Kick-off: five-finger myoelectric hand, bench prototype

A small prosthetics firm that fits forearm wearers one at a time needs an adult right hand for supervised trials and touch experiments. We will build 20 a year. It is a premium product: function comes before cost.

**What it must do**
- Move each finger on its own. The wearer selects pinch or side grip without help from the other hand, so the thumb needs at least 60° of sideways travel and 50° of bending.
- Move an unloaded knuckle at 90°/s.
- Hold 1 kg in a grasp, with 0.25 kg on each fingertip and 0.5 kg on the thumb.
- Withstand 50 N pushing an open fingertip backward, and 45 N on the thumb's pad.
- Keep its grip when current stops. A helper must then be able to open it with a simple tool.

**Limits**
- At most 230 mm from the forearm plate to the longest fingertip, 90 mm across the knuckles and 650 g.
- Everything except the battery lies in the hand.
- Dry rooms with some dust. Dust must stay out of the thumb's root.

**What it meets**
- Forearm plate: four M3 screws on a 27 mm circle, and a key that sets the angle.
- Supply: 7.4 V, 22 W lasting and 6 A for short times, through a four-pole coaxial connector at the wrist's centre that also carries serial data.
- Film touch sensors, 3.6 × 12 × 0.3 mm. Two fingertips need one beneath the gripping surface; others are taped on for each experiment.
- A back cover will follow. Leave it fixing points, and keep the electronics reachable from the back until then.

**Service**
A broken fingertip must be exchangeable with hand tools, with the hand still assembled.

**Our shop**
We are a small precision machine shop with one fitter for final assembly. Production moulds will not pay at this volume, and our smallest cutter for deep pockets is 3 mm.

The designer's answer:

**What the trials load**

A fingertip push lands about 7 mm short of the tip. On the open middle finger that is 42 + 44 = 86 mm from the knuckle, so 50 N gives 4.3 N m there. At the forearm plate, 199 mm away, it gives 10 N m. The thumb's pad lies 73 mm from its bending axis: 45 N × 73 mm = 3.3 N m. These pushes size the hand, because the drives themselves need only give 1.1 N m.

**Finding room for the drives**

Motors in the fingers would save the palm, but a 15 mm gearmotor with encoder is 45 mm long and the longest inner segment is 42 mm. So four gearmotors lie in the palm, one below each knuckle, at 19.5 mm pitch. The palm is then 81 mm wide at the knuckles.

All six drives are one module: gearmotor, milled housing, worm and wheel. The gearhead gives 28:1 and the worm 20:1, 560:1 in all. With 5.8 mN m per ampere and efficiencies of 77 % and 44 %, 0.5 A gives 0.55 N m and 1 A gives 1.1 N m.

**Holding without current**

A spur stage of the same ratio would waste less. But the thumb's 3.3 N m would come back to the motor as 3.3 / 560 = 5.9 mN m before friction, twice the 2.9 mN m it can give for long. It would need a brake in every drive.

A single-start worm of module 0.6 on a 7 mm pitch diameter has a lead angle of 4.9° and holds by friction. The margin is thin: a friction coefficient of 0.1 gives a friction angle of 6.1°, but 0.08 gives only 4.9°. Drag in the gearhead helps. Creep under vibration has to be tested.

Bronze would be the usual wheel, but flank pressure is estimated at 870 MPa at rated torque. Worm and wheel are therefore both hardened steel, to 60 and 50 HRC, and lapped as pairs. The wheel makes a quarter turn, so only half of it has teeth. Two 2 mm spring pins hold it in the finger: 2 × 2.82 kN × 3.3 mm = 18.6 N m.

A thrust ball bearing under the worm takes the grip's thrust into a ground steel plate. A bronze cap takes the opening thrust. The worm slides on the shaft's flats, so no thrust reaches the gearhead.

**Two joints from one motor**

A motor for each middle joint would add four × 24 g and has no place to go. Instead, a steel link crosses from the housing behind the knuckle to the outer segment in front of the middle joint. As the knuckle bends, the link bends the tip.

The price is leverage. On a nearly straight index finger the outer segment turns 2.8 times as far as the inner one, so the tip acts on 35 + 2.8 × 44 = 158 mm. Rated torque then gives 3.5 N at the tip and peak torque 7 N. That carries 0.25 kg, but it is a weak pinch.

**An open finger pushed back**

Driving 50 N through the link would overload its nylon seat, so the open finger lies on two stops. The inner segment meets a lug on the housing 8 mm above the pivot, with 4.3 N m / 8 mm = 540 N, aluminium on aluminium. The outer segment's square heel stands on the floor of the inner one's fork: 50 N × 44 mm / 5.2 mm = 423 N on 2.8 × 5.6 mm, or 27 MPa in PA12.

A part-closed finger has no stop. I rate its tip at 32 N, which is 5 N m at the knuckle and 0.84 kN on the worm. That is slightly above the thrust bearing's static rating, and low speed is no help, because balls can dent their races even at rest. This stays open: before release the drive needs a stronger bearing, or the tip a lower rating. The link's seat in the nylon should break first, at an estimated 45 N.

**A thumb with two drives**

A thumb set by hand would save a drive, but the wearer would need the other hand. The swing motor lies across the heel of the palm. The bending motor lies inside the thumb, ends 60 mm from its axis and leaves room for a solid tip at 91 mm. A milled bracket carries both wheels at right angles, 21 mm apart.

A silicone bellows closes the root. Its eight 0.7 mm walls need 5.6 mm when pressed flat, so the controller limits bending when the thumb is swung far across.

**Frame, skin and wrist**

At the thin part of the palm plate the 50 N push gives 7.05 N m on a 54 × 3 mm section, 87 MPa before holes. That rules out a printed frame of this thickness, so chassis and knuckle beam are 7075. The little finger stands off to one side and twists the beam with 50 N × 85 mm = 4.25 N m. A heel and a web behind the board hold this to an estimated 250 MPa.

The palm's shells only take knocks and what a held object presses on the palm, so they are 2 mm PA12. At the wrist a printed base latches into an aluminium ring. Four M3 set screws then peg it and carry the load, with up to about 26 MPa on the nylon.

**Making twenty sets**

- Housings, inner segments and frame are milled from solid, with inside corners that 3 and 4 mm cutters leave. There are 120 housings a year, so one pattern serves all six drives.
- Shells, outer segments and the wrist base are printed in nylon powder, which needs no tool and allows hollow, sculpted shapes.
- Ring, neck, worms, bushes and pins are turned.
- Flat pads and plates are laser-cut. Fingertip pads, thumb pad and bellows are pressed in simple moulds.
- Gearmotors (made to order with a long shaft), thrust bearings, connectors, dowels and screws are bought.

**Supply and moving leads**

Six drives at 0.5 A draw 3 A; at their 1 A limit they draw 6 A. One board stands behind the chassis, with its six motor plugs below the motor tails, facing the open back. Of the motor leads, only the one in the thumb has to bend. Its ribbon is slit into loose cores, and a guide on the bracket holds them between a 38.5 mm loop and a 34 mm loop.

**Building it and mending it**

Each finger is finished on its housing, then screwed to the beam. The swing drive, the board and the loaded beam go on the chassis, then neck, ring and base, then the shells. The thumb comes after them, and taped sensors last.

A key reaches the three beam screws through holes in the palm shell, so the four fingers come off as one unit. To change a fingertip, its neighbours are bent out of line, because the gap between fingers is only 4.5 mm; then its pivot and link pin come out sideways.

**Against the brief**

- Length: met, 206 mm of 230. Width: met, 81 mm of 90.
- Mass: 545 g estimated, with 25 g of sensor kit. Piece by piece it may come some 50 g higher, still below 650 g; to be weighed.
- Everything but the battery in the hand: met for drives and control. Missed for the touch sensors, whose read-out module has its own cell and lies on the table. The read-out must move on to the main board; whether it fits there has to be worked out.
- Separate fingers: met, with a drive for each.
- Speed: 9,700 rpm / 560 is 104°/s, about 96 after losses. That is too close to the 90 asked to call it met; to be tested, and the finer worm must not use up the margin. At rated torque it falls to about 50.
- Payload: met at the digits, 3.5 N against 2.5 N per fingertip and at most 0.38 N m of 0.55 at the thumb. The 1 kg grasp is to be tested.
- 50 N on an open fingertip: holds by calculation on the stops; to be tested. Part-closed, only 32 N, with the thrust bearing still open.
- 45 N on the thumb, and grip without current: missed, for the thin friction margin: at a coefficient of 0.08 the friction angle only equals the lead angle, 4.9° each. Both still have to be tested. So that no load drops, the worm needs a smaller lead angle that holds at 0.08 with room to spare. The motor screws leave no room for a thicker worm, so its teeth must be finer; how fine has to be worked out, as it costs grip force, and either speed or bearing load.
- Opening without power: met for the fingers, by five turns of a screwdriver in each worm shaft. For the thumb, to be tried: its two shafts lie under the palm shell and the bellows, and with a plain bellows a helper would reach neither. So the bellows has a tab on its first fold, 8 mm wide and 8 mm long, on the wrist's side. By it a helper pulls the bellows out of the palm shell and down, which bares the bending shaft. With the thumb as drawn, bent 15° from fully open, the shaft's line passes 36 mm below the middle of the shell's mouth, where the shell ends at 21 mm, so a screwdriver has 15 mm to spare. It must be a short one, because 38 mm from the shaft's end the line passes the forearm plate and runs on into the forearm. Fully open, the line passes at 24 mm and leaves only 3 mm, but then the thumb can't open further anyway. One turn moves the thumb by 360° / 20 = 18° and its pad by 73 mm × 0.31 = 23 mm. That lifts the thumb off pinch and side grip alike, to be tried in both. The swing shaft stays behind the shell's rim, but only turns the thumb sideways.
- Thumb travel: met on each axis, 72° sideways against 60° and 60° of bending against 50°. The two can't be combined freely: full bending is allowed only up to 10° of inward swing, and 22° at the end. That leaves 37° of travel there; if a pinch needs more, the bellows needs thinner or fewer walls.
- Supply: met, 3 A × 7.4 V = 22 W, and 6 A at the limit, through a four-pole socket that also carries the serial link. Forearm plate: met, with four M3 inserts on a 27 mm circle and a keyway for the angle.
- Sensors: met, with recesses of 4 × 12.2 × 0.3 mm under the ring and little fingertip pads.
- Back cover: met, with two M2 threads in the neck, three in the beam and a stepped shell rim. The board is reachable.
- Dust at the thumb's root: missed. The bellows closes the outside, but dust can still come in through the open back of the palm and, even under a back cover, down from the knuckles. A foam seal between chassis and palm shell, all round the swing drive, must keep it out; whether it closes round motor and leads has to be tried. The finger joints and worm windows stay open and will need cleaning; how often has to be worked out from their wear in the trials.
- Fingertip exchange: met, with two screwdrivers and a pin punch.
- Cost: not costed.

The model that follows doesn't yet have the sensors' read-out on the main board, the worm with finer teeth or the foam seal. All three must be made before its release, and the thrust bearing's overload must be settled.

In an empty fist the fingertips land on the palm or the thumb's root before the knuckles reach 90°.

design.py (build123d, millimetres) builds the pieces and their assembly, and ends with product, the parts list, where each made piece names the folder of its shop programs. Its other words: bodies: what moves as one, the first standing still; joins: how the copies of a body hold; joints: a tree, each at 0 in the pose drawn; stops: copies that meet at the end of a range; loops: pins that close a linkage; couples: gears, screws, belts and cables; cables: drawn only; order: each copy with the way it comes from, and how far; show: about six seconds of the product at work; stands: false if it is held, hung or bolted down; mounted: what a wall, door or bench holds; slings: cloth or cord fast to two bodies; part_of: the larger machine; yearly: how many are made in a year; spec: the ratings, loads, sizes and flows of such a product; drives: what moves each axis; tools: tool points with their payload; tolerances: datums, sizes and fits that matter, by piece. Part 1 of 3:

FILE: design.py
"""Five-finger myoelectric hand, bench prototype with the back cover off. x: index to little finger, y: out of the palm, z: wrist to fingertips."""

import math
from functools import cache

from build123d import *


# ---------------------------------------------------------------- axes
FINGER_PITCH, INDEX_X = 19.5, -26
KNUCKLES = {name: (INDEX_X + k * FINGER_PITCH, y, z) for k, (name, y, z) in enumerate((("index", -1.5, 109), ("middle", -6, 113), ("ring", -4.5, 112), ("little", 4, 104)))}
INNER_SHORT, INNER_LONG = 35, 42  # knuckle to middle pivot
OUTER_SHORT, OUTER_LONG = 40, 51  # middle pivot to tip, along the finger
INNER = {"index": INNER_SHORT, "middle": INNER_LONG, "ring": INNER_LONG, "little": INNER_SHORT}
OUTER = {"index": OUTER_LONG, "middle": OUTER_LONG, "ring": OUTER_SHORT, "little": OUTER_SHORT}
SWING_AT, SWING_ANGLE = (-20.2, 22.7, 43), 35  # the thumb's upright axis, and its turn from the palm's normal
FLEX_REACH, FLEX_ANGLE = 21, 39  # swing axis to flexion axis, and the thumb's lean from upright
KNUCKLE_RANGE, SWING_RANGE, FLEX_RANGE = (0, 90), (-30, 42), (-15, 45)  # in an empty fist the fingertips land on the palm or the thumb's root

# ---------------------------------------------------------------- worm drive: origin on the pivot, worm behind it, motor below
MODULE, WHEEL_TEETH, PRESSURE_ANGLE, BACKLASH = 0.6, 20, 20, 0.04
WORM_PITCH_D, WHEEL_W, WHEEL_GAPS = 7, 4, range(3, 13)  # the wheel makes a quarter turn, so only half of it has teeth
ROOT_CLEAR, CREST_RELIEF = 0.2, 0.15  # the wheel's root lies so far beyond the worm's crest; its flanks bear up to so far below it, twice that at the faces
LEAD = math.pi * MODULE
WORM_D, WORM_ROOT_D = WORM_PITCH_D + 2 * MODULE, WORM_PITCH_D - 2.5 * MODULE
WORM_GROOVE_TIP, WORM_CHAMFER = 0.6, 0.9  # a thin thread leaves room for thick teeth on the wheel; it runs out on a cone at each end
WORM_Y = -(WORM_PITCH_D + MODULE * WHEEL_TEETH) / 2
WORM_L, WORM_COLLAR, WORM_COLLAR_D, END_FLOAT = 12.35, 0.5, 5.4, 0.02  # collars bear on the thrust bearing and on the cap
SHAFT_D, SHAFT_FLATS, SHAFT_PLAY, SHAFT_SLOT = 3, 2.5, 0.05, (0.5, 0.8)
JOURNAL_PLAY = 0.04
MOTOR_D, MOTOR_L, MOTOR_PILOT, MOTOR_SEAMS = 15, 45, (8, 1), (8.5, 18.5, 41)
MOTOR_FLUTES, ENCODER_NOTCHES = (12, 1.2, 0.2), (6, 2, 0.4)  # count, width and depth: along the gearhead's ring gear, and in the encoder's cap
MOTOR_SCREW_X, MOTOR_SCREW_HOLE, DRIVER_WAY = 5.9, 1.8, 3.4
THRUST_BEARING = (3, 8, 3.5)  # F3-8M: bore, outside, width
CAP_THREAD, CAP_L, CAP_SLOT = (6, 0.5), 4.5, (1, 0.6)  # M6 x 0.5
CAP_SEAT, CAP_PILOT, CAP_RELIEF, CAP_PLAY = (5.5, 7.4), 2, (5.2, 0.8), 0.03  # CAP_SEAT: its bore, and z where the thread ends
WORM_BUSH_T, WORM_BUSH_NECK, WORM_BUSH_PRESS = 1.4, (4.4, 1.9), 0.02  # its neck passes through the thrust plate
GREASE_D, GREASE_Z, GREASE_ANGLE = 2, -7.9, 55  # two holes lead to the thrust bearing
HALF = 7.5  # half the width of a housing and of an inner segment
FORK, TONGUE, WHEEL_SLOT = 4.5, 4.3, 2.05  # half widths
FOOT_Z, CROWN_Z, CHEEK_R = -15, 10.7, 5
WINDOW_Z, WINDOW_Y = (-7, 5.5), -7.7
CROWN_HALF, CROWN_BACK, COLLAR_Y = 6, (-17, 6.4), -8.3  # COLLAR_Y: centre of the round back above the foot
CROWN_BEVEL, CROWN_BEVEL_LINE = 1.5, ((-6, 12.6), (-16, 7.8))  # a facet on each side of the crown: a chamfer along this line, which runs out before the lug
WHEEL_ROOM = (-5.8, 6.4)  # y and z to which the fork is opened for the wheel
PLATE_Z, PLATE_T, PLATE_HOLE = -12.5, 2, 4.6  # the plate is ground to fill its slot, so the motor screws clamp a solid stack
PLATE_SHORT, PLATE_LEAD_IN = 0.3, (0.6, 20)  # it ends so far from the slot's end; length and angle of the bevel on its leading edge
PLATE_SAW_D, PLATE_FRONT = 32, -5.2  # the slot's end is the arc of a slitting saw
MOUNT_X, MOUNT_Y, MOUNT_GRIP = 3.25, 1, 4  # two M2.5 screws under each housing
PIVOT_D, PIVOT_PLAY, PIVOT_HEAD, PIVOT_SLOT, PIVOT_THREAD = 3, 0.03, (5.5, 1.2), (1, 0.6), 6
BUSH_D, BUSH_PRESS, BUSH_FLANGE, BUSH_RIM, BUSH_L = 5, 0.03, (8, 0.6), 0.1, 3.1  # BUSH_RIM: play round the flange
PIN_L, PIN_POINT = 2 * HALF + 0.2, (0.15, 0.6)  # its screw seats on the pin's end and leaves the joint free
WHEEL_PIN_D, WHEEL_PIN_L, WHEEL_PIN_WALL = 2, 8, 0.4  # two opposite spring pins carry the wheel's torque both ways
WHEEL_PIN_R, WHEEL_PIN_ANGLE = 3.3, 2 * 360 / WHEEL_TEETH  # from the tongue's length; both lie clear of the teeth that carry a grip
DOWEL_D, DOWEL_OVER, DOWEL_SEAT = 2, 0.005, (-0.004, 0)  # an m6 dowel, and the limits of its reamed seat (K5)
GROOVED_L, GROOVED_RIDGES = 8, 2.1  # the link's upper pin, ISO 8742: its length, and across the ridges of its middle third
LEAD_IN, CORNER, WIDE_CORNER = 0.3, 1.6, 2.2  # CORNER and WIDE_CORNER: what mills of 3 and 4 leave
HOLE_M2, HOLE_M25, HOLE_M3, BORE_M25 = 2.2, 2.7, 3.4, 4.8
SINK_M2, SINK_M25, TAP_M2, TAP_M25 = 4.5, 5.6, 4, 6  # TAP: depth of a blind thread

# ---------------------------------------------------------------- finger
LINK_A, LINK_B, LINK_KNEE = (-4.6, 8.3), (6.3, 6.8), (-5.8, 13)  # A from the knuckle, B from the middle pivot
LUG_R, EYE_R, KNEE_R, BAR_HALF, BAR_T = 2.4, 2.2, 1.7, 1.3, 2.4
STIRRUP_X, STIRRUP_Z, STIRRUP_SLOPE = (6.1, 7.6), (11.2, 14.4), (3.4, 30)  # STIRRUP_SLOPE: its shoulders fall from this x at this angle
LINK_HOLE = 2.03  # turns on a plain 2 mm pin, and grips the ridges of a grooved one
INNER_FRONT, INNER_BACK, INNER_CROWN = 5.3, (-8.4, 19), 200  # the back is an arc with its apex at INNER_BACK
INNER_BACK_R, INNER_FRONT_R, HUB_R = 6, 1.5, 5.2
SKIRT_Z, BACK_EDGE_Z, BACK_DROP = 5.3, 15.2, 2.5  # BACK_DROP: from the middle pivot to the fork's floor, which is that joint's open stop
STOP_Y, STOP_RELIEF = LINK_A[0] + LUG_R, (-2.7, 6.2)  # the face of the housing's lug is the open stop; the relief clears its fillet
POCKET_Z, POCKET_Y, CHANNEL_Z, CHANNEL_Y = 13, -3.8, 25, -7.5  # room for the link
PAD_HALF, PAD_Z, PAD_SHORT_OF, PAD_T, PAD_SEAT, PAD_PLAY = 6, 8, 15, 1.5, 1.2, 0.2
PAD_PLATE_T = 0.8  # carries the pad over the link's pocket
TIP_PAD_LINE, FILM_SIZE = [(24, 30.6), (16, 33), (20, 51.5)], (3.6, 12, 0.3)  # the seat of the rubber fingertip
OUTER_HUB_R, OUTER_HUB_HALF, OUTER_SLOT, OUTER_BASE = 4.2, 4.2, 1.4, 16
OUTER_HEEL = [(-6.6, -BACK_DROP), (-6.2, 0.8), (-2.8, 6.4), (-2, 6.4), (-2, -BACK_DROP)]  # square at the back; it stands on the fork's floor
OUTER_SHOULDER = [(-9, 5.7), (1.5, 5.7), (5.5, 9.4), (13, 10.4)]
OUTER_WINDOWS, OUTER_WEB = ([(8.8, 12), (-0.6, 14.9), (-0.9, 11.9)], [(4.6, 10.3), (-1.2, 10.8), (-1.7, 7.6)]), 2.8
# A row of a sculpted body: its chord from (y, z) to (y, z), half its width, and how full it is (2: an ellipse).
OUTER_ROWS = [(-6.2, -6, 8, -6, 6.2, 3.2), (-5.7, 0, 8.8, 0, 6.3, 3.2), (-4.2, 5, 9.8, 5, 6.4, 3.2), (-2.9, 10, 10.5, 10, 6.5, 3.2),
              (-1.6, 16, 12, 16, 6.6, 2.9), (-0.2, 22, 13.1, 22, 6.6, 2.6), (1.6, 27, 14.5, 27, 6.5, 2.5), (3.6, 32, 17.8, 32, 6.5, 2.5),
              (6.7, 37, 21.5, 37, 6.5, 2.5), (10.2, 42, 23.9, 42, 6.1, 2.4), (13.7, 46, 24.2, 46, 5, 2.3), (17, 49.2, 23.7, 49.2, 3.4, 2.1),
              (19.1, 50.6, 22.7, 50.6, 1.8, 2), (20.4, 51, 21.6, 51, 0.6, 2)]

# ---------------------------------------------------------------- thumb: origin on the flexion axis, y outward, z up
THUMB_SEAM = (14.7, 24, 34, 8.2, 12.2, 2.5)
THUMB_ROWS = [THUMB_SEAM, (20, 30.4, 39.8, 15.4, 12.2, 2.5), (25.5, 36.6, 45.6, 22.6, 12.2, 2.5), (31.4, 42, 51.6, 30.6, 12.1, 2.5),
              (35.4, 47.2, 56.8, 38.6, 12.1, 2.5), (37, 53, 58.6, 47.5, 11.7, 2.5), (38.7, 58.5, 58.4, 56, 10.7, 2.5),
              (41.3, 64, 58.5, 63, 9.2, 2.5), (44.2, 67.5, 58.6, 67.2, 7.8, 2.5), (47.5, 69.8, 58.3, 69.8, 6, 2.4),
              (51, 71, 57.2, 71.1, 3.5, 2.2), (53.8, 71.3, 55.4, 71.4, 0.9, 2)]
ROOT_ROWS = [(8, 20, 8, -20, 19.6, 2), (10, 21, 15, -17, 17.4, 2.1), (11.8, 22, 22, -10.4, 15, 2.2), (13.3, 23, 28.2, -1.4, 13, 2.4), THUMB_SEAM]
THUMB_PAD_LINE = [(30, 44.4), (41, 51.4), (44.6, 54.4), (50.6, 67), (52.4, 74)]
THUMB_WALL, SEAM_GAP = 1.5, 0.3
SPIGOT_R, SPIGOT_L, BEAD = (17, 18.5), 2, (0.8, 0.9)  # carries the bellows' cuff; BEAD: high and wide
BELLOWS_FROM, BELLOWS_L, BELLOWS_WALL, BAND = 4, 25, 0.7, (20, 2.3)  # BAND: radius and width of the cuff at the thumb's end
FOLD_PITCH, FOLD_GAP, FOLD_CRESTS, FOLD_ROOTS = 5.55, 1.1, (21.6, 20.5, 20.2, 20.2), (15, 15, 16.3, 18.9)
MOUTH_R, MOUTH_ROUND, BELLOWS_LIP, CUFF_STRETCH = 17, 2, (1.4, 1.3), 0.4  # the other end is a lip that snaps behind the palm shell's mouth
PULL_TAB = (8, 8, 1.5)  # width, length and thickness of the tab by which a helper pulls that lip out, to reach the flexion worm's shaft
SLEEVE_BORE, SLEEVE_D, SLEEVE_END, SLEEVE_RIB = 15.2, 17.2, -52, (10, 2.5)  # thumb body
SLEEVE_FLANGE = (5.6, 3.4)  # half width and front
THUMB_SCREW_Z, THUMB_SCREW_X = (-17, -33, -48), 12  # one for the root shell and two for the cover, on the far side
THUMB_ROOM_Z, RIBBON_WAY = -64.5, (10, 3.9)
STOP_PAST, STOP_TOP, STOP_FOOT = 1, 8.5, 3.5  # swing bracket: its lugs meet the housings so many degrees past the ranges
WHEEL_CLEAR, WHEEL_CLEAR_MILLED = 7.1, 7.7  # its slots end so far from each pivot
GUIDE_AT, GUIDE_WAY, GUIDE_EYE = (-5.2, 10.3, -8.4), (-1, 2, 1), (3.2, 5.6, 3)  # cable guide under the bracket: its eye's middle, axis, and bore, outside and length
GUIDE_FOOT = [(3.6, 6.8, 1), (3.6, 11.8, 1), (-3.6, 11.8), (-7, 10, 0.8), (-6, 8), (-3.6, 6.8)]
GUIDE_T, GUIDE_SCREW, GUIDE_SLIT = 2, (0.8, 9.3), 0.9  # GUIDE_SLIT: the cores are pressed through it one by one
LEAD_X = -12.2  # where the thumb's lead crosses the flexion axis
BASE_T, BASE_LEG, BASE_SCREW, BASE_NOSE = 8, 14, 11, (6.5, 4)  # thumb base

# ---------------------------------------------------------------- palm
BEAM_Z, BEAM_X, CRADLE_D = (85, 93), (-34.6, 40), 15.4
BEAM_HEEL, HEEL_BACK = (24.5, 79), -2  # from this x on, under the little finger, the beam reaches down to this z, back to HEEL_BACK
HEEL_WEB = (23, -3.6)  # a web behind the board ties the heel to the last lug: from this x on, and behind this y
LUGS = [(INDEX_X + (k + 0.5) * FINGER_PITCH, y) for k, y in enumerate((-16.5, -16.5, -10))]  # x and back face; each is tapped M2 for the back cover
LUG_Z, LUG_GAP, BEAM_HORNS = 90, 7, (-9, -2)  # LUG_GAP: between two seats that stand over a lug
BEAM_SCREWS, KEY_HOLE = [(x, 89) for x in (-14.5, 3.5, 21)], 2.2  # a key reaches them through the palm shell
CHASSIS_Y, CHASSIS_X, CHASSIS_EAR = (2.5, 5.5), (-29.5, 24.5), (-17.5, 101)
CHASSIS_HEEL = (1.5, 58)  # toward the wrist it is thicker: y of its back, up to this z
CHASSIS_FOOT = (17, 7, 12.5, 32)  # outer and inner x, front y and top z of its two lugs
BEAM_STEP = CHASSIS_X[1] + 1.7  # where the beam steps forward under the little finger
BOARD_X, BOARD_Z, BOARD_Y, BOARD_T, BOARD_CORNER = (-29.5, 24), (29.5, 83.5), -1, 1.6, 4  # the cut corner lets the thumb's plug pass
BOARD_HOLES, BOSS_D = [(-26, 46), (20.5, 33), (-16, 80), (20.5, 80)], 5
SHELL_SCREWS, KNUCKLE_SHELL_SCREWS = [(-22, 71), (16, 71), (19, 60.5)], [(-12.5, 97), (19.5, 97)]
PALM_PAD, PALM_PAD_Y = (-26, 35, 74.5, 87.5), 14.2  # from x to x and z to z, on a flat land
REBATE = (0.9, 1)  # the step round the rim that takes the back cover: into the wall, and along y
SHELL_WALL, SHELL_BOSS, SHELL_GRIP, SHELL_SEAM, RIM_Y, FAR_RIM_Y = 2, 8, 3.5, 91.5, -4.7, 3
# A row of the palm: z, from x to x, front y, corner radius on the thumb's side and on the little finger's
PALM_ROWS = [(21.7, -25, 25, 24.5, 23, 23), (26, -31.5, 32, 24.5, 20, 19), (31, -35.4, 40, 24.5, 16, 12), (36, -36.8, 44, 24.5, 14, 7.5),
             (43, -37, 44.5, 24.4, 13, 6.5), (51, -37, 44.5, 23.6, 13, 7), (60, -37, 44.3, 18.4, 11.5, 8.5), (70, -37, 44.1, 14.6, 10, 8.5),
             (80, -37, 44, 13.5, 10, 7.5), (91.5, -37, 44, 13.2, 10.5, 7), (103, -37, 44, 12, 10.5, 7), (114, -37, 44, 9.5, 10, 7)]
# The ball of the thumb: place along the thumb's line, centre across and up, radius
THENAR_ROWS = [(BELLOWS_FROM, 0, 0.7, 21.4), (-3, 0.6, 1.6, 22.3), (-11, 2, 3.6, 24.2), (-21, 3, 6, 26), (-33, 3, 7.5, 27)]
KNUCKLE_DROP, HORN_RISE = 6.8, 3.2  # the knuckle shell ends under each finger, and its two horns rise past the pivots
LIP_X, LIP_Y, LIP_Z, LIP_RIBS, LIP_TABS = (-35.3, -34.1), -8.8, (36, 82), [44 + 6.3 * k for k in range(4)] + [67.5 + 4.4 * k for k in range(3)], (39.5, 80.5)
WALL_RIBS, WALL_RIB_Y, RIB_T = (86.7, 90.7), -6.2, 0.9  # two short ribs beside the knuckle beam

# ---------------------------------------------------------------- wrist
RING_D, RING_Z, GROOVE_D, GROOVE_Z, FLANGE_D = 48, (5.5, 21.5), 44, (17, 20), 49
RING_BORE, RING_WEB_Z, RING_PILOT, RING_TURN = 41, 18.5, 20, -8
LATCH_Z, LATCH_WINDOW, LATCH_BARB, LATCH_ARM, LATCH_SLIT = 10.5, (4.5, 4), 0.7, (1.6, 10), 1.8
SET_SCREW_ANGLES, SET_SCREW_R, SET_SCREW_L, PEG_HOLE = (45, 135, 225, 315), 23.8, 6, 3.1  # they peg the base's wall, and carry the hand's load
NECK_D, NECK_TOP, NECK_FLAT, NECK_BORE, NECK_SLOT_Z = 40, 28, -16.5, 16, 26
NECK_HOLES, NECK_SPIGOT, NECK_PLAY = (9, 25.3), 2.5, 0.03
WRIST_LEAD_IN, RING_CHAMFER = 0.5, 0.4
PLUG_WAY = (4.6, -14.2)  # half width and back of the notch that lets the supply plug through ring and neck
WRIST_SCREW = (12, 7.5)
BASE_D, BASE_FOOT_D, BASE_CONE, BASE_FLOOR, BASE_WALL, BASE_TOP = 47, 36, 4.2, 4.5, 2.3, 15
BASE_FLATS, BASE_TABS, BASE_KEYWAY = 2, (6.5, 0.5), (292, 30, 1.2)  # height of the flats; width and rise of the tabs; start, angle and depth of the keyway
FOREARM_PCD, INSERT_D, INSERT_L, INSERT_BOSS = 27, 4, 6, (9, 13.5)  # four M3 screws from the forearm's plate hold the hand
SOCKET_D, SOCKET_FLANGE, SOCKET_L, SOCKET_NUT = 10, (14, 1.5), (4.5, 7), (12, 2)  # SOCKET_L: before and behind the flange's face

# ---------------------------------------------------------------- plugs, sensors, tape
# Micro-MaTch sockets on the board's back: x, z, turn
RIBBON_PLUGS = {"index": (-12, 44.6, 0), "middle": (-10, 34.6, 0), "ring": (4, 44.6, 0), "little": (4, 34.6, 0), "flex": (-19.5, 35.5, 90), "swing": (13.5, 35.5, 90)}
RIBBON_KEY, RIBBON_KEY_D = (-4.575, 0.53), 1.5  # the hole for each plug's polarising pin, from the socket's middle
RIBBON_SOCKET, RIBBON_PLUG, CORE_D, CORE_PITCH = (9.7, 5, 4), (11, 5, 3.2), 1, 1.27
TEST_SOCKET_AT = (-15.5, 71.5)  # takes the flat cable
SUPPLY_AT, SUPPLY_SOCKET, SUPPLY_PLUG = (18, 47), (9.6, 7.4, 9.9), (6.85, 8.3, 7.7)  # Micro-Fit 3.0, 2 x 2
TAPE_T, TAPE_LIFT, WIRE_D = 0.25, 1, 0.7  # the tape bridges the wires by TAPE_LIFT
BENCH_AT, BENCH_TURN, BENCH_TILT, BENCH_SIZE = (-104, 31), -43, 10, (54, 24, 12)
STRAP_AT, STRAP_W, STRAP_T = 11, 8, 2
SLEEVE_SIZE = (5, 3.6, 13)  # of the taped splices: outside, bore, length
DISC_AT, DISC_D = (-73.5, 6.5, 31.5), 14


# ================================================================ sketches and bodies that several pieces use
def sin(angle):
    return math.sin(math.radians(angle))


def cos(angle):
    return math.cos(math.radians(angle))


UP = (Align.CENTER, Align.CENTER, Align.MIN)
DOWN = (Align.CENTER, Align.CENTER, Align.MAX)
ACROSS = Rot(0, 90, 0)


def side(x):
    """The y-z plane at x; it faces +x."""
    return Plane.YZ.offset(x)


def front(y):
    """The x-z plane at y; it faces -y."""
    return Plane.XZ.offset(-y)


def level(z):
    return Plane.XY.offset(z)


def outline(corners, plane=Plane.XY):
    """A closed sketch through corners (u, v) or (u, v, fillet radius)."""
    points = [c[:2] for c in corners]
    clockwise = sum(a[0] * b[1] - a[1] * b[0] for a, b in zip(points, points[1:] + points[:1])) < 0
    with BuildSketch(plane) as sketch:
        Polygon(*(points[::-1] if clockwise else points), align=None)
        for u, v, r in (c for c in corners if len(c) == 3):
            fillet(sketch.vertices().sort_by_distance((u, v, 0))[0], r)
    return sketch.sketch


def window(u0, u1, v0, v1, plane=Plane.XY, r=0):
    """A rectangle from u0 to u1 and v0 to v1, with corners of radius r."""
    return outline([(u, v, r) if r else (u, v) for u, v in ((u0, v0), (u1, v0), (u1, v1), (u0, v1))], plane)


def discs(points, d, plane=Plane.XY):
    with BuildSketch(plane) as sketch:
        with Locations(*points):
            Circle(d / 2)
    return sketch.sketch


def turned(corners):
    """Half a section (radius, z), to be revolved about z."""
    return outline(corners, Plane.XZ)


def belt(a, ra, b, rb):
    """The four points at which the two outer tangents touch the circles about a and b."""
    way, lean = math.degrees(math.atan2(b[1] - a[1], b[0] - a[0])), math.degrees(math.acos((ra - rb) / math.dist(a, b)))
    return [(c[0] + r * cos(way + s * lean), c[1] + r * sin(way + s * lean)) for c, r, s in ((a, ra, -1), (b, rb, -1), (b, rb, 1), (a, ra, 1))]


def even(rows, count):
    """Rows at even steps, on curves that pass through the given ones and never overshoot them."""
    steps = [math.dist(a[:4], b[:4]) for a, b in zip(rows, rows[1:])]
    rates = [[(v - u) / h for u, v in zip(a, b)] for a, b, h in zip(rows, rows[1:], steps)]
    slopes = [rates[0], *([2 * p * q / (p + q) if p * q > 0 else 0 for p, q in zip(a, b)] for a, b in zip(rates, rates[1:])), rates[-1]]
    out = []
    for i in range(count):
        s, k = i * sum(steps) / (count - 1), 0
        while k < len(steps) - 1 and s > steps[k]:
            s, k = s - steps[k], k + 1
        t, h = s / steps[k], steps[k]
        out.append([(1 + 2 * t) * (1 - t) ** 2 * a + t * (1 - t) ** 2 * h * p + t * t * (3 - 2 * t) * b + t * t * (t - 1) * h * q
                    for a, b, p, q in zip(rows[k], rows[k + 1], slopes[k], slopes[k + 1])])
    return out


def section(row, grow=0, lift=0):
    """The oval across a finger or the thumb; grow widens it all round, lift at the chord's first end only."""
    y0, z0, y1, z1, half, n = row
    a, b = Vector(0, y0, z0), Vector(0, y1, z1)
    way = (b - a).normalized()
    a, b = a - way * (grow + lift), b + way * grow
    turns = [15 * k for k in range(24)]
    radii = [(abs(cos(t)) ** n + abs(sin(t)) ** n) ** (-1 / n) for t in turns]
    points = [(a + b) / 2 + (b - a) / 2 * r * cos(t) + Vector(half + grow, 0, 0) * r * sin(t) for t, r in zip(turns, radii)]
    return Face(Wire([Edge.make_spline(points, periodic=True, parameters=list(range(25)))]))


def sections(rows, count, grow=0, lift=0):
    return [section(row, grow, lift) for row in even(rows, count)]


def screw_hole(d, sink, depth):
    """Half the section of a countersunk hole whose head lies at z = 0, with room above it."""
    return turned([(0, 8), (sink / 2, 8), (sink / 2, 0), (d / 2, (d - sink) / 2), (d / 2, -depth), (0, -depth)])


def countersunk(d, sink, depth):
    with BuildPart() as hole:
        revolve(screw_hole(d, sink, depth), Axis.Z)
    return hole.part


@cache
def pivot_bore(half):
    """A pivot's bore along z through a piece of that half width, with a lead-in at each end."""
    r = PIVOT_D / 2
    with BuildPart() as bore:
        revolve(turned([(0, -half), (r + LEAD_IN, -half), (r, LEAD_IN - half), (r, half - LEAD_IN), (r + LEAD_IN, half), (0, half)]), Axis.Z)
    return bore.part


@cache
def bush_seats():
    """The two seats of a pivot's flanged bushes, along x."""
    flange, deep = BUSH_FLANGE[0] / 2, HALF - BUSH_FLANGE[1]
    with BuildPart() as seats:
        revolve(outline([(-HALF - 1, 0), (-HALF - 1, flange), (-deep, flange), (-deep, BUSH_D / 2), (deep, BUSH_D / 2), (deep, flange), (HALF + 1, flange), (HALF + 1, 0)]), Axis.X)
    return seats.part


def tongue_lead_in(angle):
    """The chamfers that lead a tongue's hub into its fork: about z, from the x axis on."""
    with BuildPart() as edges:
        for s in (-1, 1):
            revolve(turned([(HUB_R - LEAD_IN - 0.2, s * (TONGUE + 0.2)), (HUB_R + 0.2, s * (TONGUE + 0.2)), (HUB_R + 0.2, s * (TONGUE - LEAD_IN - 0.2))]), Axis.Z, angle)
    return edges.part


MOTOR_SCREWS = [(s * MOTOR_SCREW_X, WORM_Y) for s in (-1, 1)]
MOUNT_SCREWS = [(s * MOUNT_X, MOUNT_Y) for s in (-1, 1)]
PLATE_SAW_Y = PLATE_FRONT - PLATE_SAW_D / 2
GREASE_WAYS = [(s * sin(GREASE_ANGLE), -cos(GREASE_ANGLE), 0) for s in (-1, 1)]
CAP_Z = WINDOW_Z[0] + WORM_L + END_FLOAT


# ================================================================ worm drive, six times
def housing_plan(centre, z):
    """A housing from above: flat sides, and a round back about y = centre."""
    with BuildSketch(level(z)) as plan:
        with Locations((0, centre)):
            Circle(HALF)
        add(outline([(-HALF, centre), (HALF, centre), (HALF, CHEEK_R), (-HALF, CHEEK_R)]))
    return plan.sketch


def housing_side():
    """A housing from the side: cheek, lug for the stirrup, crown."""
    with BuildSketch(Plane.YZ) as profile:
        with BuildLine():
            Polyline(CROWN_BACK, (CROWN_BACK[0], FOOT_Z), (CHEEK_R, FOOT_Z), (CHEEK_R, 0))
            RadiusArc((CHEEK_R, 0), (0, CHEEK_R), -CHEEK_R)
            FilletPolyline((0, CHEEK_R), (STOP_Y, CHEEK_R), (STOP_Y, LINK_A[1]), radius=CORNER)
            RadiusArc((STOP_Y, LINK_A[1]), (LINK_A[0], CROWN_Z), -LUG_R)
            Line((LINK_A[0], CROWN_Z), (WINDOW_Y, CROWN_Z))
            TangentArc((WINDOW_Y, CROWN_Z), CROWN_BACK, tangent=(-1, 0))
        make_face()
    return profile.sketch


@cache
def make_knuckle_housing():
    seat, pilot, thread = THRUST_BEARING[1] / 2, CAP_SEAT[0] / 2, CAP_THREAD[0] / 2
    high, low = (Vector(0, *end) for end in CROWN_BEVEL_LINE)
    bevel = Plane(high, x_dir=(1, 0, 0), z_dir=low - high)
    with BuildPart() as housing:
        extrude(housing_plan(WORM_Y, FOOT_Z), PLATE_Z - FOOT_Z)
        extrude(housing_plan(COLLAR_Y, PLATE_Z), CROWN_Z - PLATE_Z)
        extrude(housing_side(), HALF + 1, both=True, mode=Mode.INTERSECT)
        for s in (-1, 1):  # the crown is narrower, for the stirrup's ears
            extrude(window(s * CROWN_HALF, s * 9, -18, 6, level(CHEEK_R)), 7, mode=Mode.SUBTRACT)
            extrude(outline([(s * (CROWN_HALF - CROWN_BEVEL - 1), 1), (s * CROWN_HALF, 1), (s * CROWN_HALF, -CROWN_BEVEL)], bevel), math.dist(*CROWN_BEVEL_LINE), mode=Mode.SUBTRACT)
        extrude(window(-9, 9, -18, WINDOW_Y, level(WINDOW_Z[0])), WINDOW_Z[1] - WINDOW_Z[0], mode=Mode.SUBTRACT)  # worm window
        extrude(discs([(0, PLATE_SAW_Y)], PLATE_SAW_D, level(PLATE_Z)), PLATE_T, mode=Mode.SUBTRACT)  # slot for the thrust plate
        extrude(window(-FORK, FORK, *WINDOW_Z, front(CHEEK_R), CORNER), CHEEK_R - WINDOW_Y, mode=Mode.SUBTRACT)  # fork
        extrude(window(-FORK, FORK, 0, WHEEL_ROOM[1], front(CHEEK_R), CORNER), CHEEK_R - WHEEL_ROOM[0], mode=Mode.SUBTRACT)
        with BuildPart(mode=Mode.PRIVATE) as bore:  # one seat for the gearhead's pilot, the bush and the thrust bearing, and one for the cap
            revolve(turned([(0, FOOT_Z), (seat + LEAD_IN, FOOT_Z), (seat, FOOT_Z + LEAD_IN), (seat, WINDOW_Z[0] + 2), (pilot, WINDOW_Z[0] + 2),
                            (pilot, CAP_SEAT[1]), (thread, CAP_SEAT[1]), (thread, CROWN_Z), (0, CROWN_Z)]), Axis.Z)
        with Locations((0, WORM_Y)):
            add(bore.part, mode=Mode.SUBTRACT)
        for along in GREASE_WAYS:
            extrude(discs([(0, 0)], GREASE_D, Plane((0, WORM_Y, GREASE_Z), z_dir=along)), HALF + 1, mode=Mode.SUBTRACT)
        extrude(discs(MOTOR_SCREWS, MOTOR_SCREW_HOLE, level(FOOT_Z)), WINDOW_Z[0] - FOOT_Z, mode=Mode.SUBTRACT)
        extrude(discs(MOTOR_SCREWS, DRIVER_WAY, level(WINDOW_Z[0])), CROWN_Z - WINDOW_Z[0], mode=Mode.SUBTRACT)  # way for the key
        extrude(discs(MOUNT_SCREWS, 2.5, level(FOOT_Z)), WINDOW_Z[0] - FOOT_Z + 1.7, mode=Mode.SUBTRACT)  # M2.5
        add(bush_seats(), mode=Mode.SUBTRACT)
        extrude(discs([LINK_A], DOWEL_D, Plane.YZ), HALF, both=True, mode=Mode.SUBTRACT)
    return housing.part


def thrust_plate_plan():
    with BuildSketch() as plan:
        add(housing_plan(COLLAR_Y, 0))
        with Locations((0, PLATE_SAW_Y)):
            Circle(PLATE_SAW_D / 2 - PLATE_SHORT, mode=Mode.INTERSECT)
    return plan.sketch


@cache
def make_thrust_plate():
    edge, (long, angle) = PLATE_SAW_D / 2 - PLATE_SHORT, PLATE_LEAD_IN
    with BuildPart() as bevel:
        revolve(turned([(edge - long, PLATE_T), (edge + long, PLATE_T), (edge + long, PLATE_T - 2 * long * sin(angle) / cos(angle))]), Axis.Z, 180)
    with BuildPart() as plate:
        extrude(thrust_plate_plan(), PLATE_T)
        with Locations((0, PLATE_SAW_Y)):
            add(bevel.part, mode=Mode.SUBTRACT)
        with Locations((0, WORM_Y)):
            Hole(PLATE_HOLE / 2)
        with Locations(*MOTOR_SCREWS):
            Hole(MOTOR_SCREW_HOLE / 2)
    return plate.part


def double_flat(play, z):
    with BuildSketch(level(z)) as flats:
        Circle((SHAFT_D + play) / 2)
        Rectangle(SHAFT_FLATS + play, SHAFT_D + 1, mode=Mode.INTERSECT)
    return flats.sketch


@cache
def make_worm():
    """One start, right hand. z = 0 is the wheel's centre plane, where a groove faces +y."""
    z0, z1, root, tip = WINDOW_Z[0], WINDOW_Z[0] + WORM_L, WORM_ROOT_D / 2, WORM_D / 2
    collar, mouth = WORM_COLLAR_D / 2, SHAFT_D / 2 + LEAD_IN
    flank = WORM_GROOVE_TIP / 2 + (tip + 0.2 - root) * math.tan(math.radians(PRESSURE_ANGLE))
    with BuildPart() as groove:
        sweep(outline([(root, -WORM_GROOVE_TIP / 2), (tip + 0.2, -flank), (tip + 0.2, flank), (root, WORM_GROOVE_TIP / 2)], Plane.XZ),
              Edge.make_helix(LEAD, LEAD, WORM_PITCH_D / 2), is_frenet=True)
    with BuildPart() as worm:
        revolve(turned([(0, z0 + mouth), (mouth, z0), (collar, z0), (collar, z0 + WORM_COLLAR), (tip, z0 + WORM_COLLAR + WORM_CHAMFER),
                        (tip, z1 - WORM_COLLAR - WORM_CHAMFER), (collar, z1 - WORM_COLLAR), (collar, z1), (0, z1)]), Axis.Z)
        for turn in range(-4, 4):
            with Locations((0, 0, (turn - 0.25) * LEAD)):
                add(groove.part, mode=Mode.SUBTRACT)
        extrude(double_flat(SHAFT_PLAY, z0), WORM_L, mode=Mode.SUBTRACT)  # slides on the shaft, so no thrust reaches the gearhead
    return worm.part


@cache
def make_worm_cap():
    """Top journal and upper thrust face of the worm; it is screwed down to END_FLOAT. z = 0 is the thrust face."""
    bore, pilot, relief, thread = SHAFT_FLATS / 2, (CAP_SEAT[0] - CAP_PLAY) / 2, CAP_RELIEF[0] / 2, CAP_THREAD[0] / 2
    start = CAP_PILOT + CAP_RELIEF[1]
    with BuildPart() as cap:
        revolve(turned([(bore + LEAD_IN, 0), (pilot - LEAD_IN, 0), (pilot, LEAD_IN), (pilot, CAP_PILOT), (relief, CAP_PILOT), (relief, start), (thread, start),
                        (thread, CAP_L), (bore, CAP_L), (bore, LEAD_IN)]), Axis.Z)
        with Locations((0, 0, CAP_L)):
            Box(2 * thread + 1, *CAP_SLOT, align=DOWN, mode=Mode.SUBTRACT)
    return cap.part


@cache
def make_worm_bush():
    """Lower journal of the worm's shaft, which keeps the mesh's side load off the gearhead. z = 0 is its underside."""
    bore, seat, neck = (SHAFT_D + JOURNAL_PLAY) / 2, (THRUST_BEARING[1] + WORM_BUSH_PRESS) / 2, WORM_BUSH_NECK[0] / 2
    t, top = WORM_BUSH_T, WORM_BUSH_T + WORM_BUSH_NECK[1]
    with BuildPart() as bush:
        revolve(turned([(bore, 0), (seat, 0), (seat, t - LEAD_IN), (seat - LEAD_IN, t), (neck, t), (neck, top - LEAD_IN), (neck - LEAD_IN, top), (bore, top)]), Axis.Z)
    return bush.part


WHEEL_R = MODULE * WHEEL_TEETH / 2
WHEEL_TIP = WHEEL_R + MODULE
THROAT_D = WORM_D + 2 * ROOT_CLEAR
GAP_ANGLES = [360 * (k + 0.5) / WHEEL_TEETH for k in WHEEL_GAPS]
WHEEL_PINS = [(s * WHEEL_PIN_R * cos(WHEEL_PIN_ANGLE), s * WHEEL_PIN_R * sin(WHEEL_PIN_ANGLE)) for s in (1, -1)]  # along the tongue, and toward the worm


def gap_flank(z, hand):
    """One flank of a tooth gap that lies along x, at z across the wheel, from the worm's crest to beyond the tooth's tip.
    The worm's section there is a rack; each of its points touches the wheel when its normal passes through the pitch point."""
    rise, lean, points = LEAD / 2 / math.pi, math.tan(math.radians(PRESSURE_ANGLE)), []
    relief = CREST_RELIEF * (1 + (2 * z / WHEEL_W) ** 2)
    crest, foot = math.sqrt((WORM_D / 2 - relief) ** 2 - z * z), WORM_ROOT_D / 2
    for u in (crest + (foot - crest) * k / 8 for k in range(9)):
        r = math.hypot(u, z)
        thread = hand * ((LEAD - WORM_GROOVE_TIP + BACKLASH) / 2 - (r - foot) * lean) + rise * math.atan2(z, u)
        touch = (u - WORM_PITCH_D / 2) / (hand * lean * u / r + rise * z / r**2)
        points.append(Vector(-WORM_Y - u, touch).rotate(Axis.Z, math.degrees((thread - touch) / WHEEL_R)))
    return points


def gap_root(z):
    return -WORM_Y - math.sqrt((THROAT_D / 2) ** 2 - z * z)


def gap_section(z):
    """A tooth gap at z: two flanks, and a root with round corners."""
    upper, lower = gap_flank(z, 1), gap_flank(z, -1)
    start = (upper[0].X + lower[0].X) / 2
    deep = start + (gap_root(z) - start) * 16 / 15
    with BuildSketch(level(z)) as gap:
        with BuildLine():
            Spline(*upper)
            Spline(*lower)
            Bezier(upper[0], *[(deep, end.Y) for end in (upper[0], upper[0], lower[0], lower[0])], lower[0])
            Line(upper[-1], lower[-1])
        make_face()
    return gap.sketch


@cache
def make_worm_wheel():
    """Throated: its flanks are the envelope of the worm's thread, so they bear along lines across the whole face."""
    w = WHEEL_W / 2
    with BuildPart() as gap:
        loft([gap_section((w + 0.1) * k / 3) for k in range(-3, 4)])
    with BuildPart() as wheel:
        Cylinder(WHEEL_TIP, WHEEL_W)
        chamfer(wheel.edges().filter_by(GeomType.CIRCLE), LEAD_IN)
        with Locations(*[Rot(0, 0, angle) for angle in GAP_ANGLES]):
            add(gap.part, mode=Mode.SUBTRACT)
        add(pivot_bore(w), mode=Mode.SUBTRACT)
        extrude(discs(WHEEL_PINS, WHEEL_PIN_D), w, both=True, mode=Mode.SUBTRACT)
    return wheel.part


@cache
def make_pivot_bush():
    """z = 0 is the flange's outer face; the plain end stands 0.1 proud inside the fork, as a thrust face."""
    bore, seat, flange, t = PIVOT_D / 2, (BUSH_D + BUSH_PRESS) / 2, BUSH_FLANGE[0] / 2 - BUSH_RIM, BUSH_FLANGE[1]
    with BuildPart() as bush:
        revolve(turned([(bore + LEAD_IN, 0), (flange, 0), (flange, t), (seat, t), (seat, BUSH_L - LEAD_IN), (seat - LEAD_IN, BUSH_L), (bore, BUSH_L), (bore, LEAD_IN)]), Axis.Z)
    return bush.part


@cache
def make_pivot_pin():
    """z = 0 is under the head; an M2 screw in the far end keeps it in."""
    shank, head, t = (PIVOT_D - PIVOT_PLAY) / 2, PIVOT_HEAD[0] / 2, PIVOT_HEAD[1]
    with BuildPart() as pin:
        revolve(turned([(0, -t), (head - LEAD_IN, -t), (head, LEAD_IN - t), (head, 0), (shank, 0), (shank, PIN_L - PIN_POINT[1]), (shank - PIN_POINT[0], PIN_L),
                        (1, PIN_L), (1, PIN_L - PIVOT_THREAD), (0, PIN_L - PIVOT_THREAD)]), Axis.Z)
        with Locations((0, 0, -t)):
            Box(2 * head + 1, *PIVOT_SLOT, align=UP, mode=Mode.SUBTRACT)
    return pin.part


# ================================================================ fingers
def inner_back_y(z):
    return INNER_BACK[0] + INNER_CROWN - math.sqrt(INNER_CROWN**2 - (z - INNER_BACK[1]) ** 2)


INNER_BLANK_Z, HUB_Y = (-8, 50), INNER_FRONT - HUB_R
HUB_LEAD_IN = (145, 300)  # the angles between which the tongue's edges are chamfered
INNER_PINS = [(-back, up) for up, back in WHEEL_PINS]


@cache
def inner_blank(grow=0, lift=0):
    """The bar that an inner segment is cut from: flat sides, a crowned round back."""
    z0, z1 = INNER_BLANK_Z
    back = [(inner_back_y(z) - grow - lift, z) for z in (z0, INNER_BACK[1], z1)]
    with BuildPart() as blank:
        with BuildSketch(Plane.YZ):
            with BuildLine():
                ThreePointArc(*back)
                Polyline(back[2], (INNER_FRONT + grow, z1), (INNER_FRONT + grow, z0), back[0])
            make_face()
        extrude(amount=HALF + grow, both=True)
        fillet(blank.edges().filter_by(GeomType.CIRCLE), INNER_BACK_R + grow)
        fillet(blank.edges().filter_by(Axis.Z).group_by(Axis.Y)[-1], INNER_FRONT_R + grow)
    return blank.part


def inner_side(length):
    """An inner segment from the side: hub, open stop, notch for the stirrup, round cheek."""
    back = INNER_BACK[0] - 1
    _, _, touch, _ = belt((back, length - BACK_DROP - 3), 0, (0, length), INNER_FRONT)
    with BuildSketch(Plane.YZ) as profile:
        add(outline([(STOP_Y, 0), (INNER_FRONT + 1, 0), (INNER_FRONT + 1, length), (0, length), touch, (back, length - BACK_DROP - 3),
                     (back, BACK_EDGE_Z), (STOP_Y, BACK_EDGE_Z, 3.2)]))
        with Locations(STOP_RELIEF):
            Circle(CORNER, mode=Mode.SUBTRACT)
        with Locations((0, length)):
            Circle(INNER_FRONT)
        add(window(INNER_FRONT, 9, -9, length + 9), mode=Mode.SUBTRACT)
        with Locations((HUB_Y, 0)):
            Circle(HUB_R)
    return profile.sketch


def pad_plan(length, play=0, plane=Plane.XY):
    return window(-PAD_HALF + play, PAD_HALF - play, PAD_Z + play, length - PAD_SHORT_OF - play, plane, WIDE_CORNER - play)


def inner_pockets(length):
    """What is milled from the front of an inner segment: the plan, and y of its floor."""
    top = front(INNER_FRONT)
    return {"seat of the pad": (pad_plan(length, plane=top), INNER_FRONT - PAD_SEAT),
            "room for the link": (window(-FORK, FORK, POCKET_Z, length, top, WIDE_CORNER), POCKET_Y),
            "slot for wheel and link": (window(-WHEEL_SLOT, WHEEL_SLOT, -9, CHANNEL_Z, top, CORNER), CHANNEL_Y)}


@cache
def make_inner_segment(length):
    with BuildPart() as inner:
        add(inner_blank())
        extrude(inner_side(length), HALF + 1, both=True, mode=Mode.INTERSECT)
        for s in (-1, 1):  # the tongue runs between the housing's cheeks
            extrude(window(s * TONGUE, s * 9, -9, SKIRT_Z, front(9)), 18, mode=Mode.SUBTRACT)
        extrude(window(-FORK, FORK, length - BACK_DROP, length + 9, front(9)), 18, mode=Mode.SUBTRACT)  # fork, with a square floor for the outer segment's heel
        for plan, floor in inner_pockets(length).values():
            extrude(plan, INNER_FRONT - floor, mode=Mode.SUBTRACT)
        with Locations(Location(side(0)) * Pos(HUB_Y, 0) * Rot(0, 0, HUB_LEAD_IN[0])):
            add(tongue_lead_in(HUB_LEAD_IN[1] - HUB_LEAD_IN[0]), mode=Mode.SUBTRACT)
        with Locations(ACROSS):
            add(pivot_bore(TONGUE), mode=Mode.SUBTRACT)
        extrude(discs(INNER_PINS, WHEEL_PIN_D, Plane.YZ), TONGUE, both=True, mode=Mode.SUBTRACT)
        with Locations((0, 0, length)):
            add(bush_seats(), mode=Mode.SUBTRACT)
    return inner.part


def make_inner_segment_short():
    return make_inner_segment(INNER_SHORT)


def make_inner_segment_long():
    return make_inner_segment(INNER_LONG)


@cache
def make_finger_pad(length, t=PAD_T):
    with BuildPart() as pad:
        extrude(pad_plan(length, PAD_PLAY), t)
    return pad.part


def make_finger_pad_short():
    return make_finger_pad(INNER_SHORT)


def make_finger_pad_long():
    return make_finger_pad(INNER_LONG)


def make_pad_plate_short():
    return make_finger_pad(INNER_SHORT, PAD_PLATE_T)


def make_pad_plate_long():
    return make_finger_pad(INNER_LONG, PAD_PLATE_T)


def link_side(length):
    """The link from the side: the stirrup's ear, its knee, the bar and the upper eye."""
    eye = (LINK_B[0], length + LINK_B[1])
    with BuildSketch(Plane.YZ) as profile:
        with Locations(LINK_A, eye):
            Circle(EYE_R)
        with Locations(LINK_KNEE):
            Circle(KNEE_R)
        add(outline(belt(LINK_A, EYE_R, LINK_KNEE, KNEE_R)))
        add(outline(belt(LINK_KNEE, BAR_HALF, eye, BAR_HALF)))
        necks = [v for v in profile.vertices() if abs(math.dist((v.X, v.Y), eye) - EYE_R) < 0.01
                 and abs((v.X - eye[0]) * (eye[1] - LINK_KNEE[1]) - (v.Y - eye[1]) * (eye[0] - LINK_KNEE[0])) / math.dist(eye, LINK_KNEE) < BAR_HALF + 0.01]
        fillet(necks, 3.2)
    return profile.sketch


@cache
def make_coupling_link(length):
    (gap, wide), (under, top), bar = STIRRUP_X, STIRRUP_Z, BAR_T / 2
    ridge, fall = STIRRUP_SLOPE
    half = [(gap, 0), (wide, 0), (wide, top - (wide - ridge) * sin(fall) / cos(fall)), (ridge, top), (bar, top), (bar, length + 14)]
    with BuildPart() as link:
        extrude(link_side(length), wide, both=True)
        extrude(outline([(-gap, under), (gap, under), *half, *((-c[0], *c[1:]) for c in half[::-1])], Plane.XZ), 12, both=True, mode=Mode.INTERSECT)
        extrude(discs([LINK_A, (LINK_B[0], length + LINK_B[1])], LINK_HOLE, Plane.YZ), wide, both=True, mode=Mode.SUBTRACT)
    return link.part


def make_coupling_link_short():
    return make_coupling_link(INNER_SHORT)


def make_coupling_link_long():
    return make_coupling_link(INNER_LONG)


def outer_height(length, z):
    """The short outer segment keeps the base of the long one, and is shorter above it."""
    return min(z, OUTER_BASE + (z - OUTER_BASE) * (length - OUTER_BASE) / (OUTER_LONG - OUTER_BASE))


def outer_rows(length):
    return [(y0, outer_height(length, z0), y1, outer_height(length, z1), half, n) for y0, z0, y1, z1, half, n in OUTER_ROWS]


@cache
def outer_line(length):
    return even(outer_rows(length), 200)


def outer_row(length, z):
    return min(outer_line(length), key=lambda row: abs(row[1] - z))


@cache
def outer_skin(length):
    with BuildPart() as skin:
        loft(sections(outer_rows(length), 26))
    return skin.part


def tip_pad_line(length):
    return [(y, outer_height(length, z)) for y, z in TIP_PAD_LINE]


def tip_pad_side(length):
    step, corner, end = tip_pad_line(length)
    return outline([step, (*corner, 0.8), end, (30, end[1]), (30, step[1])], Plane.YZ)


def tip_seat(length):
    """The far end of the pad's seat; z points out of the seat, y back along it."""
    _, (y0, z0), (y1, z1) = tip_pad_line(length)
    return Location(Plane((0, y1, z1), x_dir=(1, 0, 0), z_dir=(0, z1 - z0, y0 - y1)))

@cache
def make_outer_segment(length):
    start, touch, _, _ = belt((0, 0), OUTER_HUB_R, LINK_B, 3.3)
    with BuildPart() as outer:
        add(outer_skin(length))
        extrude(tip_pad_side(length), 9, both=True, mode=Mode.SUBTRACT)
        if length == OUTER_SHORT:  # a film sensor lies under its pad
            with Locations(tip_seat(length)):
                Box(FILM_SIZE[0] + 0.4, FILM_SIZE[1] + 0.2, FILM_SIZE[2], align=(Align.CENTER, Align.MIN, Align.MAX), mode=Mode.SUBTRACT)
        with BuildSketch(Plane.YZ):  # the hub is round about the pivot, and runs out to the link's pin
            add(outline([(-9, -9), (14, -9), (14, touch[1] + (14 - touch[0]) * (touch[1] - start[1]) / (touch[0] - start[0])), start, (0, 0), (-3, -1), (-9, -1)]))
            Circle(OUTER_HUB_R, mode=Mode.SUBTRACT)
        extrude(amount=9, both=True, mode=Mode.SUBTRACT)
        extrude(outline(OUTER_HEEL, Plane.YZ), OUTER_HUB_HALF, both=True)
        for x in (-9, OUTER_HUB_HALF):
            extrude(outline([(13, -9), (-9, -9), *OUTER_SHOULDER], side(x)), 9 - OUTER_HUB_HALF, mode=Mode.SUBTRACT)
        extrude(outline([(-9, -9), (14, -9), (14, 9.7), (3.4, 9.7), (0, 3), (-3, 0.8), (-9, 0.8)], Plane.YZ), OUTER_SLOT, both=True, mode=Mode.SUBTRACT)  # slot for the link
        for x in (-9, OUTER_WEB):
            for corners in OUTER_WINDOWS:
                extrude(outline(corners, side(x)), 9 - OUTER_WEB, mode=Mode.SUBTRACT)
        with Locations(ACROSS):
            add(pivot_bore(OUTER_HUB_HALF), mode=Mode.SUBTRACT)
        extrude(discs([LINK_B], LINK_HOLE, Plane.YZ), 9, both=True, mode=Mode.SUBTRACT)
    return outer.part


def make_outer_segment_short():
    return make_outer_segment(OUTER_SHORT)


def make_outer_segment_long():
    return make_outer_segment(OUTER_LONG)


@cache
def make_tip_pad(length):
    with BuildPart() as pad:
        add(outer_skin(length))
        extrude(tip_pad_side(length), 9, both=True, mode=Mode.INTERSECT)
    return pad.part


def make_tip_pad_short():
    return make_tip_pad(OUTER_SHORT)


def make_tip_pad_long():
    return make_tip_pad(OUTER_LONG)


# ================================================================ thumb
THUMB_DRIVE = Rot(180 - FLEX_ANGLE, 0, 0)  # the flexion drive in the thumb's frame: its motor points at the tip
BASE_BACK = CHASSIS_Y[1] - SWING_AT[1]  # the chassis' face, from the swing axis


BASE_TAPS = [(s * BASE_SCREW, FOOT_Z - BASE_T / 2) for s in (-1, 1)]


@cache
def make_thumb_base():
    """Holds the swing drive on the chassis; in that drive's frame."""
    nose, tip = BASE_NOSE
    with BuildPart() as base:
        with BuildSketch(level(FOOT_Z - BASE_T)):
            add(outline([(-BASE_LEG, BASE_BACK), (BASE_LEG, BASE_BACK), (BASE_LEG, WORM_Y + 2, 3), (nose, tip, 3), (-nose, tip, 3), (-BASE_LEG, WORM_Y + 2, 3)]))
            with Locations((0, WORM_Y - 10)):
                SlotCenterToCenter(20, CRADLE_D, rotation=90, mode=Mode.SUBTRACT)
        extrude(amount=BASE_T)
        extrude(discs(MOUNT_SCREWS, HOLE_M25, level(FOOT_Z)), -BASE_T, mode=Mode.SUBTRACT)
        extrude(discs(MOUNT_SCREWS, BORE_M25, level(FOOT_Z - MOUNT_GRIP)), -BASE_T, mode=Mode.SUBTRACT)
        extrude(discs(BASE_TAPS, 2.5, front(BASE_BACK)), -TAP_M25, mode=Mode.SUBTRACT)  # M2.5
    return base.part


def bracket_slot():
    return window(-WHEEL_SLOT, WHEEL_SLOT, FLEX_REACH - WHEEL_CLEAR_MILLED, FLEX_REACH + 9, r=CORNER)


THUMB_TURN, THUMB_RANGE = {"swing": 90 - SWING_ANGLE, "flex": 90 - FLEX_ANGLE}, {"swing": SWING_RANGE, "flex": FLEX_RANGE}  # THUMB_TURN: of the bracket in each housing


def bracket_outline(name, plane):
    """The bracket seen along one pivot, its own length along x: a round nose, and two lugs whose flat faces meet the housing's lug and front."""
    opened, closed = (THUMB_TURN[name] + end + s * STOP_PAST for end, s in zip(THUMB_RANGE[name], (-1, 1)))
    seen = lambda turn, y, z: (y * sin(turn) + z * cos(turn), z * sin(turn) - y * cos(turn))
    (u0, v0), (u1, v1), end = seen(opened, STOP_Y, STOP_TOP), seen(closed, CHEEK_R, -STOP_TOP), FLEX_REACH + HUB_R + 1
    foot0, foot1 = seen(opened, STOP_Y, 0), seen(closed, CHEEK_R, (CHEEK_R * cos(closed) - TONGUE) / sin(closed))
    with BuildSketch(plane) as profile:
        add(outline([foot0, (u0, v0), (u0 + 1.5, v0), (u0 + STOP_FOOT + 1.5, TONGUE, 2), (end, TONGUE), (end, -TONGUE),
                     (u1 + STOP_FOOT + 1.5, -TONGUE, 2), (u1 + 1.5, v1), (u1, v1), (*foot1, CORNER), (0, -TONGUE)]))
        Circle(HUB_R)
        with Locations(seen(opened, *STOP_RELIEF)):
            Circle(CORNER, mode=Mode.SUBTRACT)
    return profile.sketch


BRACKET_PIVOTS = {"swing": Plane((0, 0, 0), x_dir=(0, 1, 0), z_dir=(0, 0, 1)), "flex": Plane((0, FLEX_REACH, 0), x_dir=(0, -1, 0), z_dir=(1, 0, 0))}


@cache
def make_swing_bracket():
    """Two tongues at right angles, each with a wheel in it. Origin on the swing axis, y toward the flexion axis."""
    with BuildPart() as bracket:
        for (name, plane), mode in zip(BRACKET_PIVOTS.items(), (Mode.ADD, Mode.INTERSECT)):
            extrude(bracket_outline(name, plane), 10, both=True, mode=mode)
        extrude(window(-10, 10, -6, WHEEL_CLEAR), WHEEL_SLOT, both=True, mode=Mode.SUBTRACT)
        extrude(bracket_slot(), 10, both=True, mode=Mode.SUBTRACT)
        for plane in BRACKET_PIVOTS.values():
            with Locations(Location(plane) * Rot(0, 0, 90)):
                add(tongue_lead_in(180), mode=Mode.SUBTRACT)
            with Locations(Location(plane)):
                add(pivot_bore(TONGUE), mode=Mode.SUBTRACT)
            extrude(discs(WHEEL_PINS, WHEEL_PIN_D, plane), 6, both=True, mode=Mode.SUBTRACT)
        extrude(discs([GUIDE_SCREW], 2, level(TAP_M2 - TONGUE)), -TAP_M2 - 1, mode=Mode.SUBTRACT)  # M2, for the cable guide
    return bracket.part


@cache
def make_cable_guide():
    """Holds the thumb's lead between its two loops, away from the stop lugs; in the bracket's frame. The ramp of a lug keeps it from turning."""
    (bore, outside, long), eye = GUIDE_EYE, Plane(GUIDE_AT, x_dir=(GUIDE_WAY[1], -GUIDE_WAY[0], 0), z_dir=GUIDE_WAY)
    with BuildPart() as loop:
        revolve(window(bore / 2, outside / 2, -long / 2, long / 2, Plane.XZ, 0.4), Axis.Z)
        Box(GUIDE_SLIT, outside, long, align=(Align.CENTER, Align.MIN, Align.CENTER), mode=Mode.SUBTRACT)
    with BuildPart() as guide:
        extrude(outline(GUIDE_FOOT, level(-TONGUE)), -GUIDE_T)
        with Locations(Location(eye)):
            Cylinder(bore / 2 + 0.5, 4 * long, mode=Mode.SUBTRACT)
            add(loop.part)
        extrude(bracket_outline("flex", BRACKET_PIVOTS["flex"]), 10, both=True, mode=Mode.SUBTRACT)
        extrude(discs([GUIDE_SCREW], HOLE_M2), -TONGUE - GUIDE_T, mode=Mode.SUBTRACT)
    return guide.part


def sleeve_plan(z, play=0):
    """The thumb body's sleeve, with the rib that keys the covers and takes their screws."""
    reach, half = SLEEVE_RIB
    with BuildSketch(level(z)) as plan:
        with Locations((0, WORM_Y)):
            Circle(SLEEVE_D / 2 + play)
        x, y = belt((0, 0), SLEEVE_D / 2 + play, (reach + play, half + play), 0)[3]
        add(outline([(x, WORM_Y - y), (reach + play, WORM_Y - half - play), (reach + play, WORM_Y + half + play), (x, WORM_Y + y)]))
    return plan.sketch


@cache
def make_thumb_body():
    """Flange and sleeve round the thumb's gearhead; in the flexion drive's frame."""
    half, tip = SLEEVE_FLANGE
    with BuildPart() as body:
        extrude(sleeve_plan(SLEEVE_END), FOOT_Z - SLEEVE_END)
        root = belt((0, WORM_Y), SLEEVE_D / 2, (half - 2.6, tip - 2.6), 2.6)
        with BuildSketch(level(FOOT_Z - MOUNT_GRIP)):
            with Locations((half - 2.6, tip - 2.6), (2.6 - half, tip - 2.6)):
                Circle(2.6)
            add(outline([root[0], root[1], (half - 2.6, tip), (2.6 - half, tip), (-root[1][0], root[1][1]), (-root[0][0], root[0][1])]))
        extrude(amount=MOUNT_GRIP)
        extrude(discs([(0, WORM_Y)], SLEEVE_BORE, level(SLEEVE_END)), FOOT_Z - SLEEVE_END, mode=Mode.SUBTRACT)
        extrude(discs(MOUNT_SCREWS, HOLE_M25, level(FOOT_Z)), -MOUNT_GRIP, mode=Mode.SUBTRACT)
        extrude(discs([(WORM_Y, z) for z in THUMB_SCREW_Z], 2, side(6)), 6, mode=Mode.SUBTRACT)  # M2
    return body.part


@cache
def thumb_room():
    """What the covers leave free for sleeve, motor and ribbon."""
    reach, half = RIBBON_WAY
    with BuildPart() as room:
        extrude(sleeve_plan(SLEEVE_END - 0.5, 0.2), -SLEEVE_END)
        extrude(discs([(0, WORM_Y)], MOTOR_D + 1, level(THUMB_ROOM_Z)), SLEEVE_END - THUMB_ROOM_Z)
        extrude(window(-reach, 0, WORM_Y - half, WORM_Y + half, level(THUMB_ROOM_Z), 0.6), -THUMB_ROOM_Z)
    return THUMB_DRIVE * room.part


def thumb_screw(k):
    return THUMB_DRIVE * Pos(THUMB_SCREW_X, WORM_Y, THUMB_SCREW_Z[k]) * Rot(0, 90, 0)


def along_thumb(y, across=0, up=0):
    """The plane square to the thumb's level line at y."""
    return Plane((across, y, up), x_dir=(1, 0, 0), z_dir=(0, 1, 0))


def bead(y):
    """The bead that holds the bellows' cuff on its spigot, from y outward."""
    with BuildPart() as ring:
        with BuildSketch(along_thumb(y)):
            Circle(SPIGOT_R[1] + BEAD[0])
            Circle(SPIGOT_R[0], mode=Mode.SUBTRACT)
        extrude(amount=BEAD[1])
    return ring.part
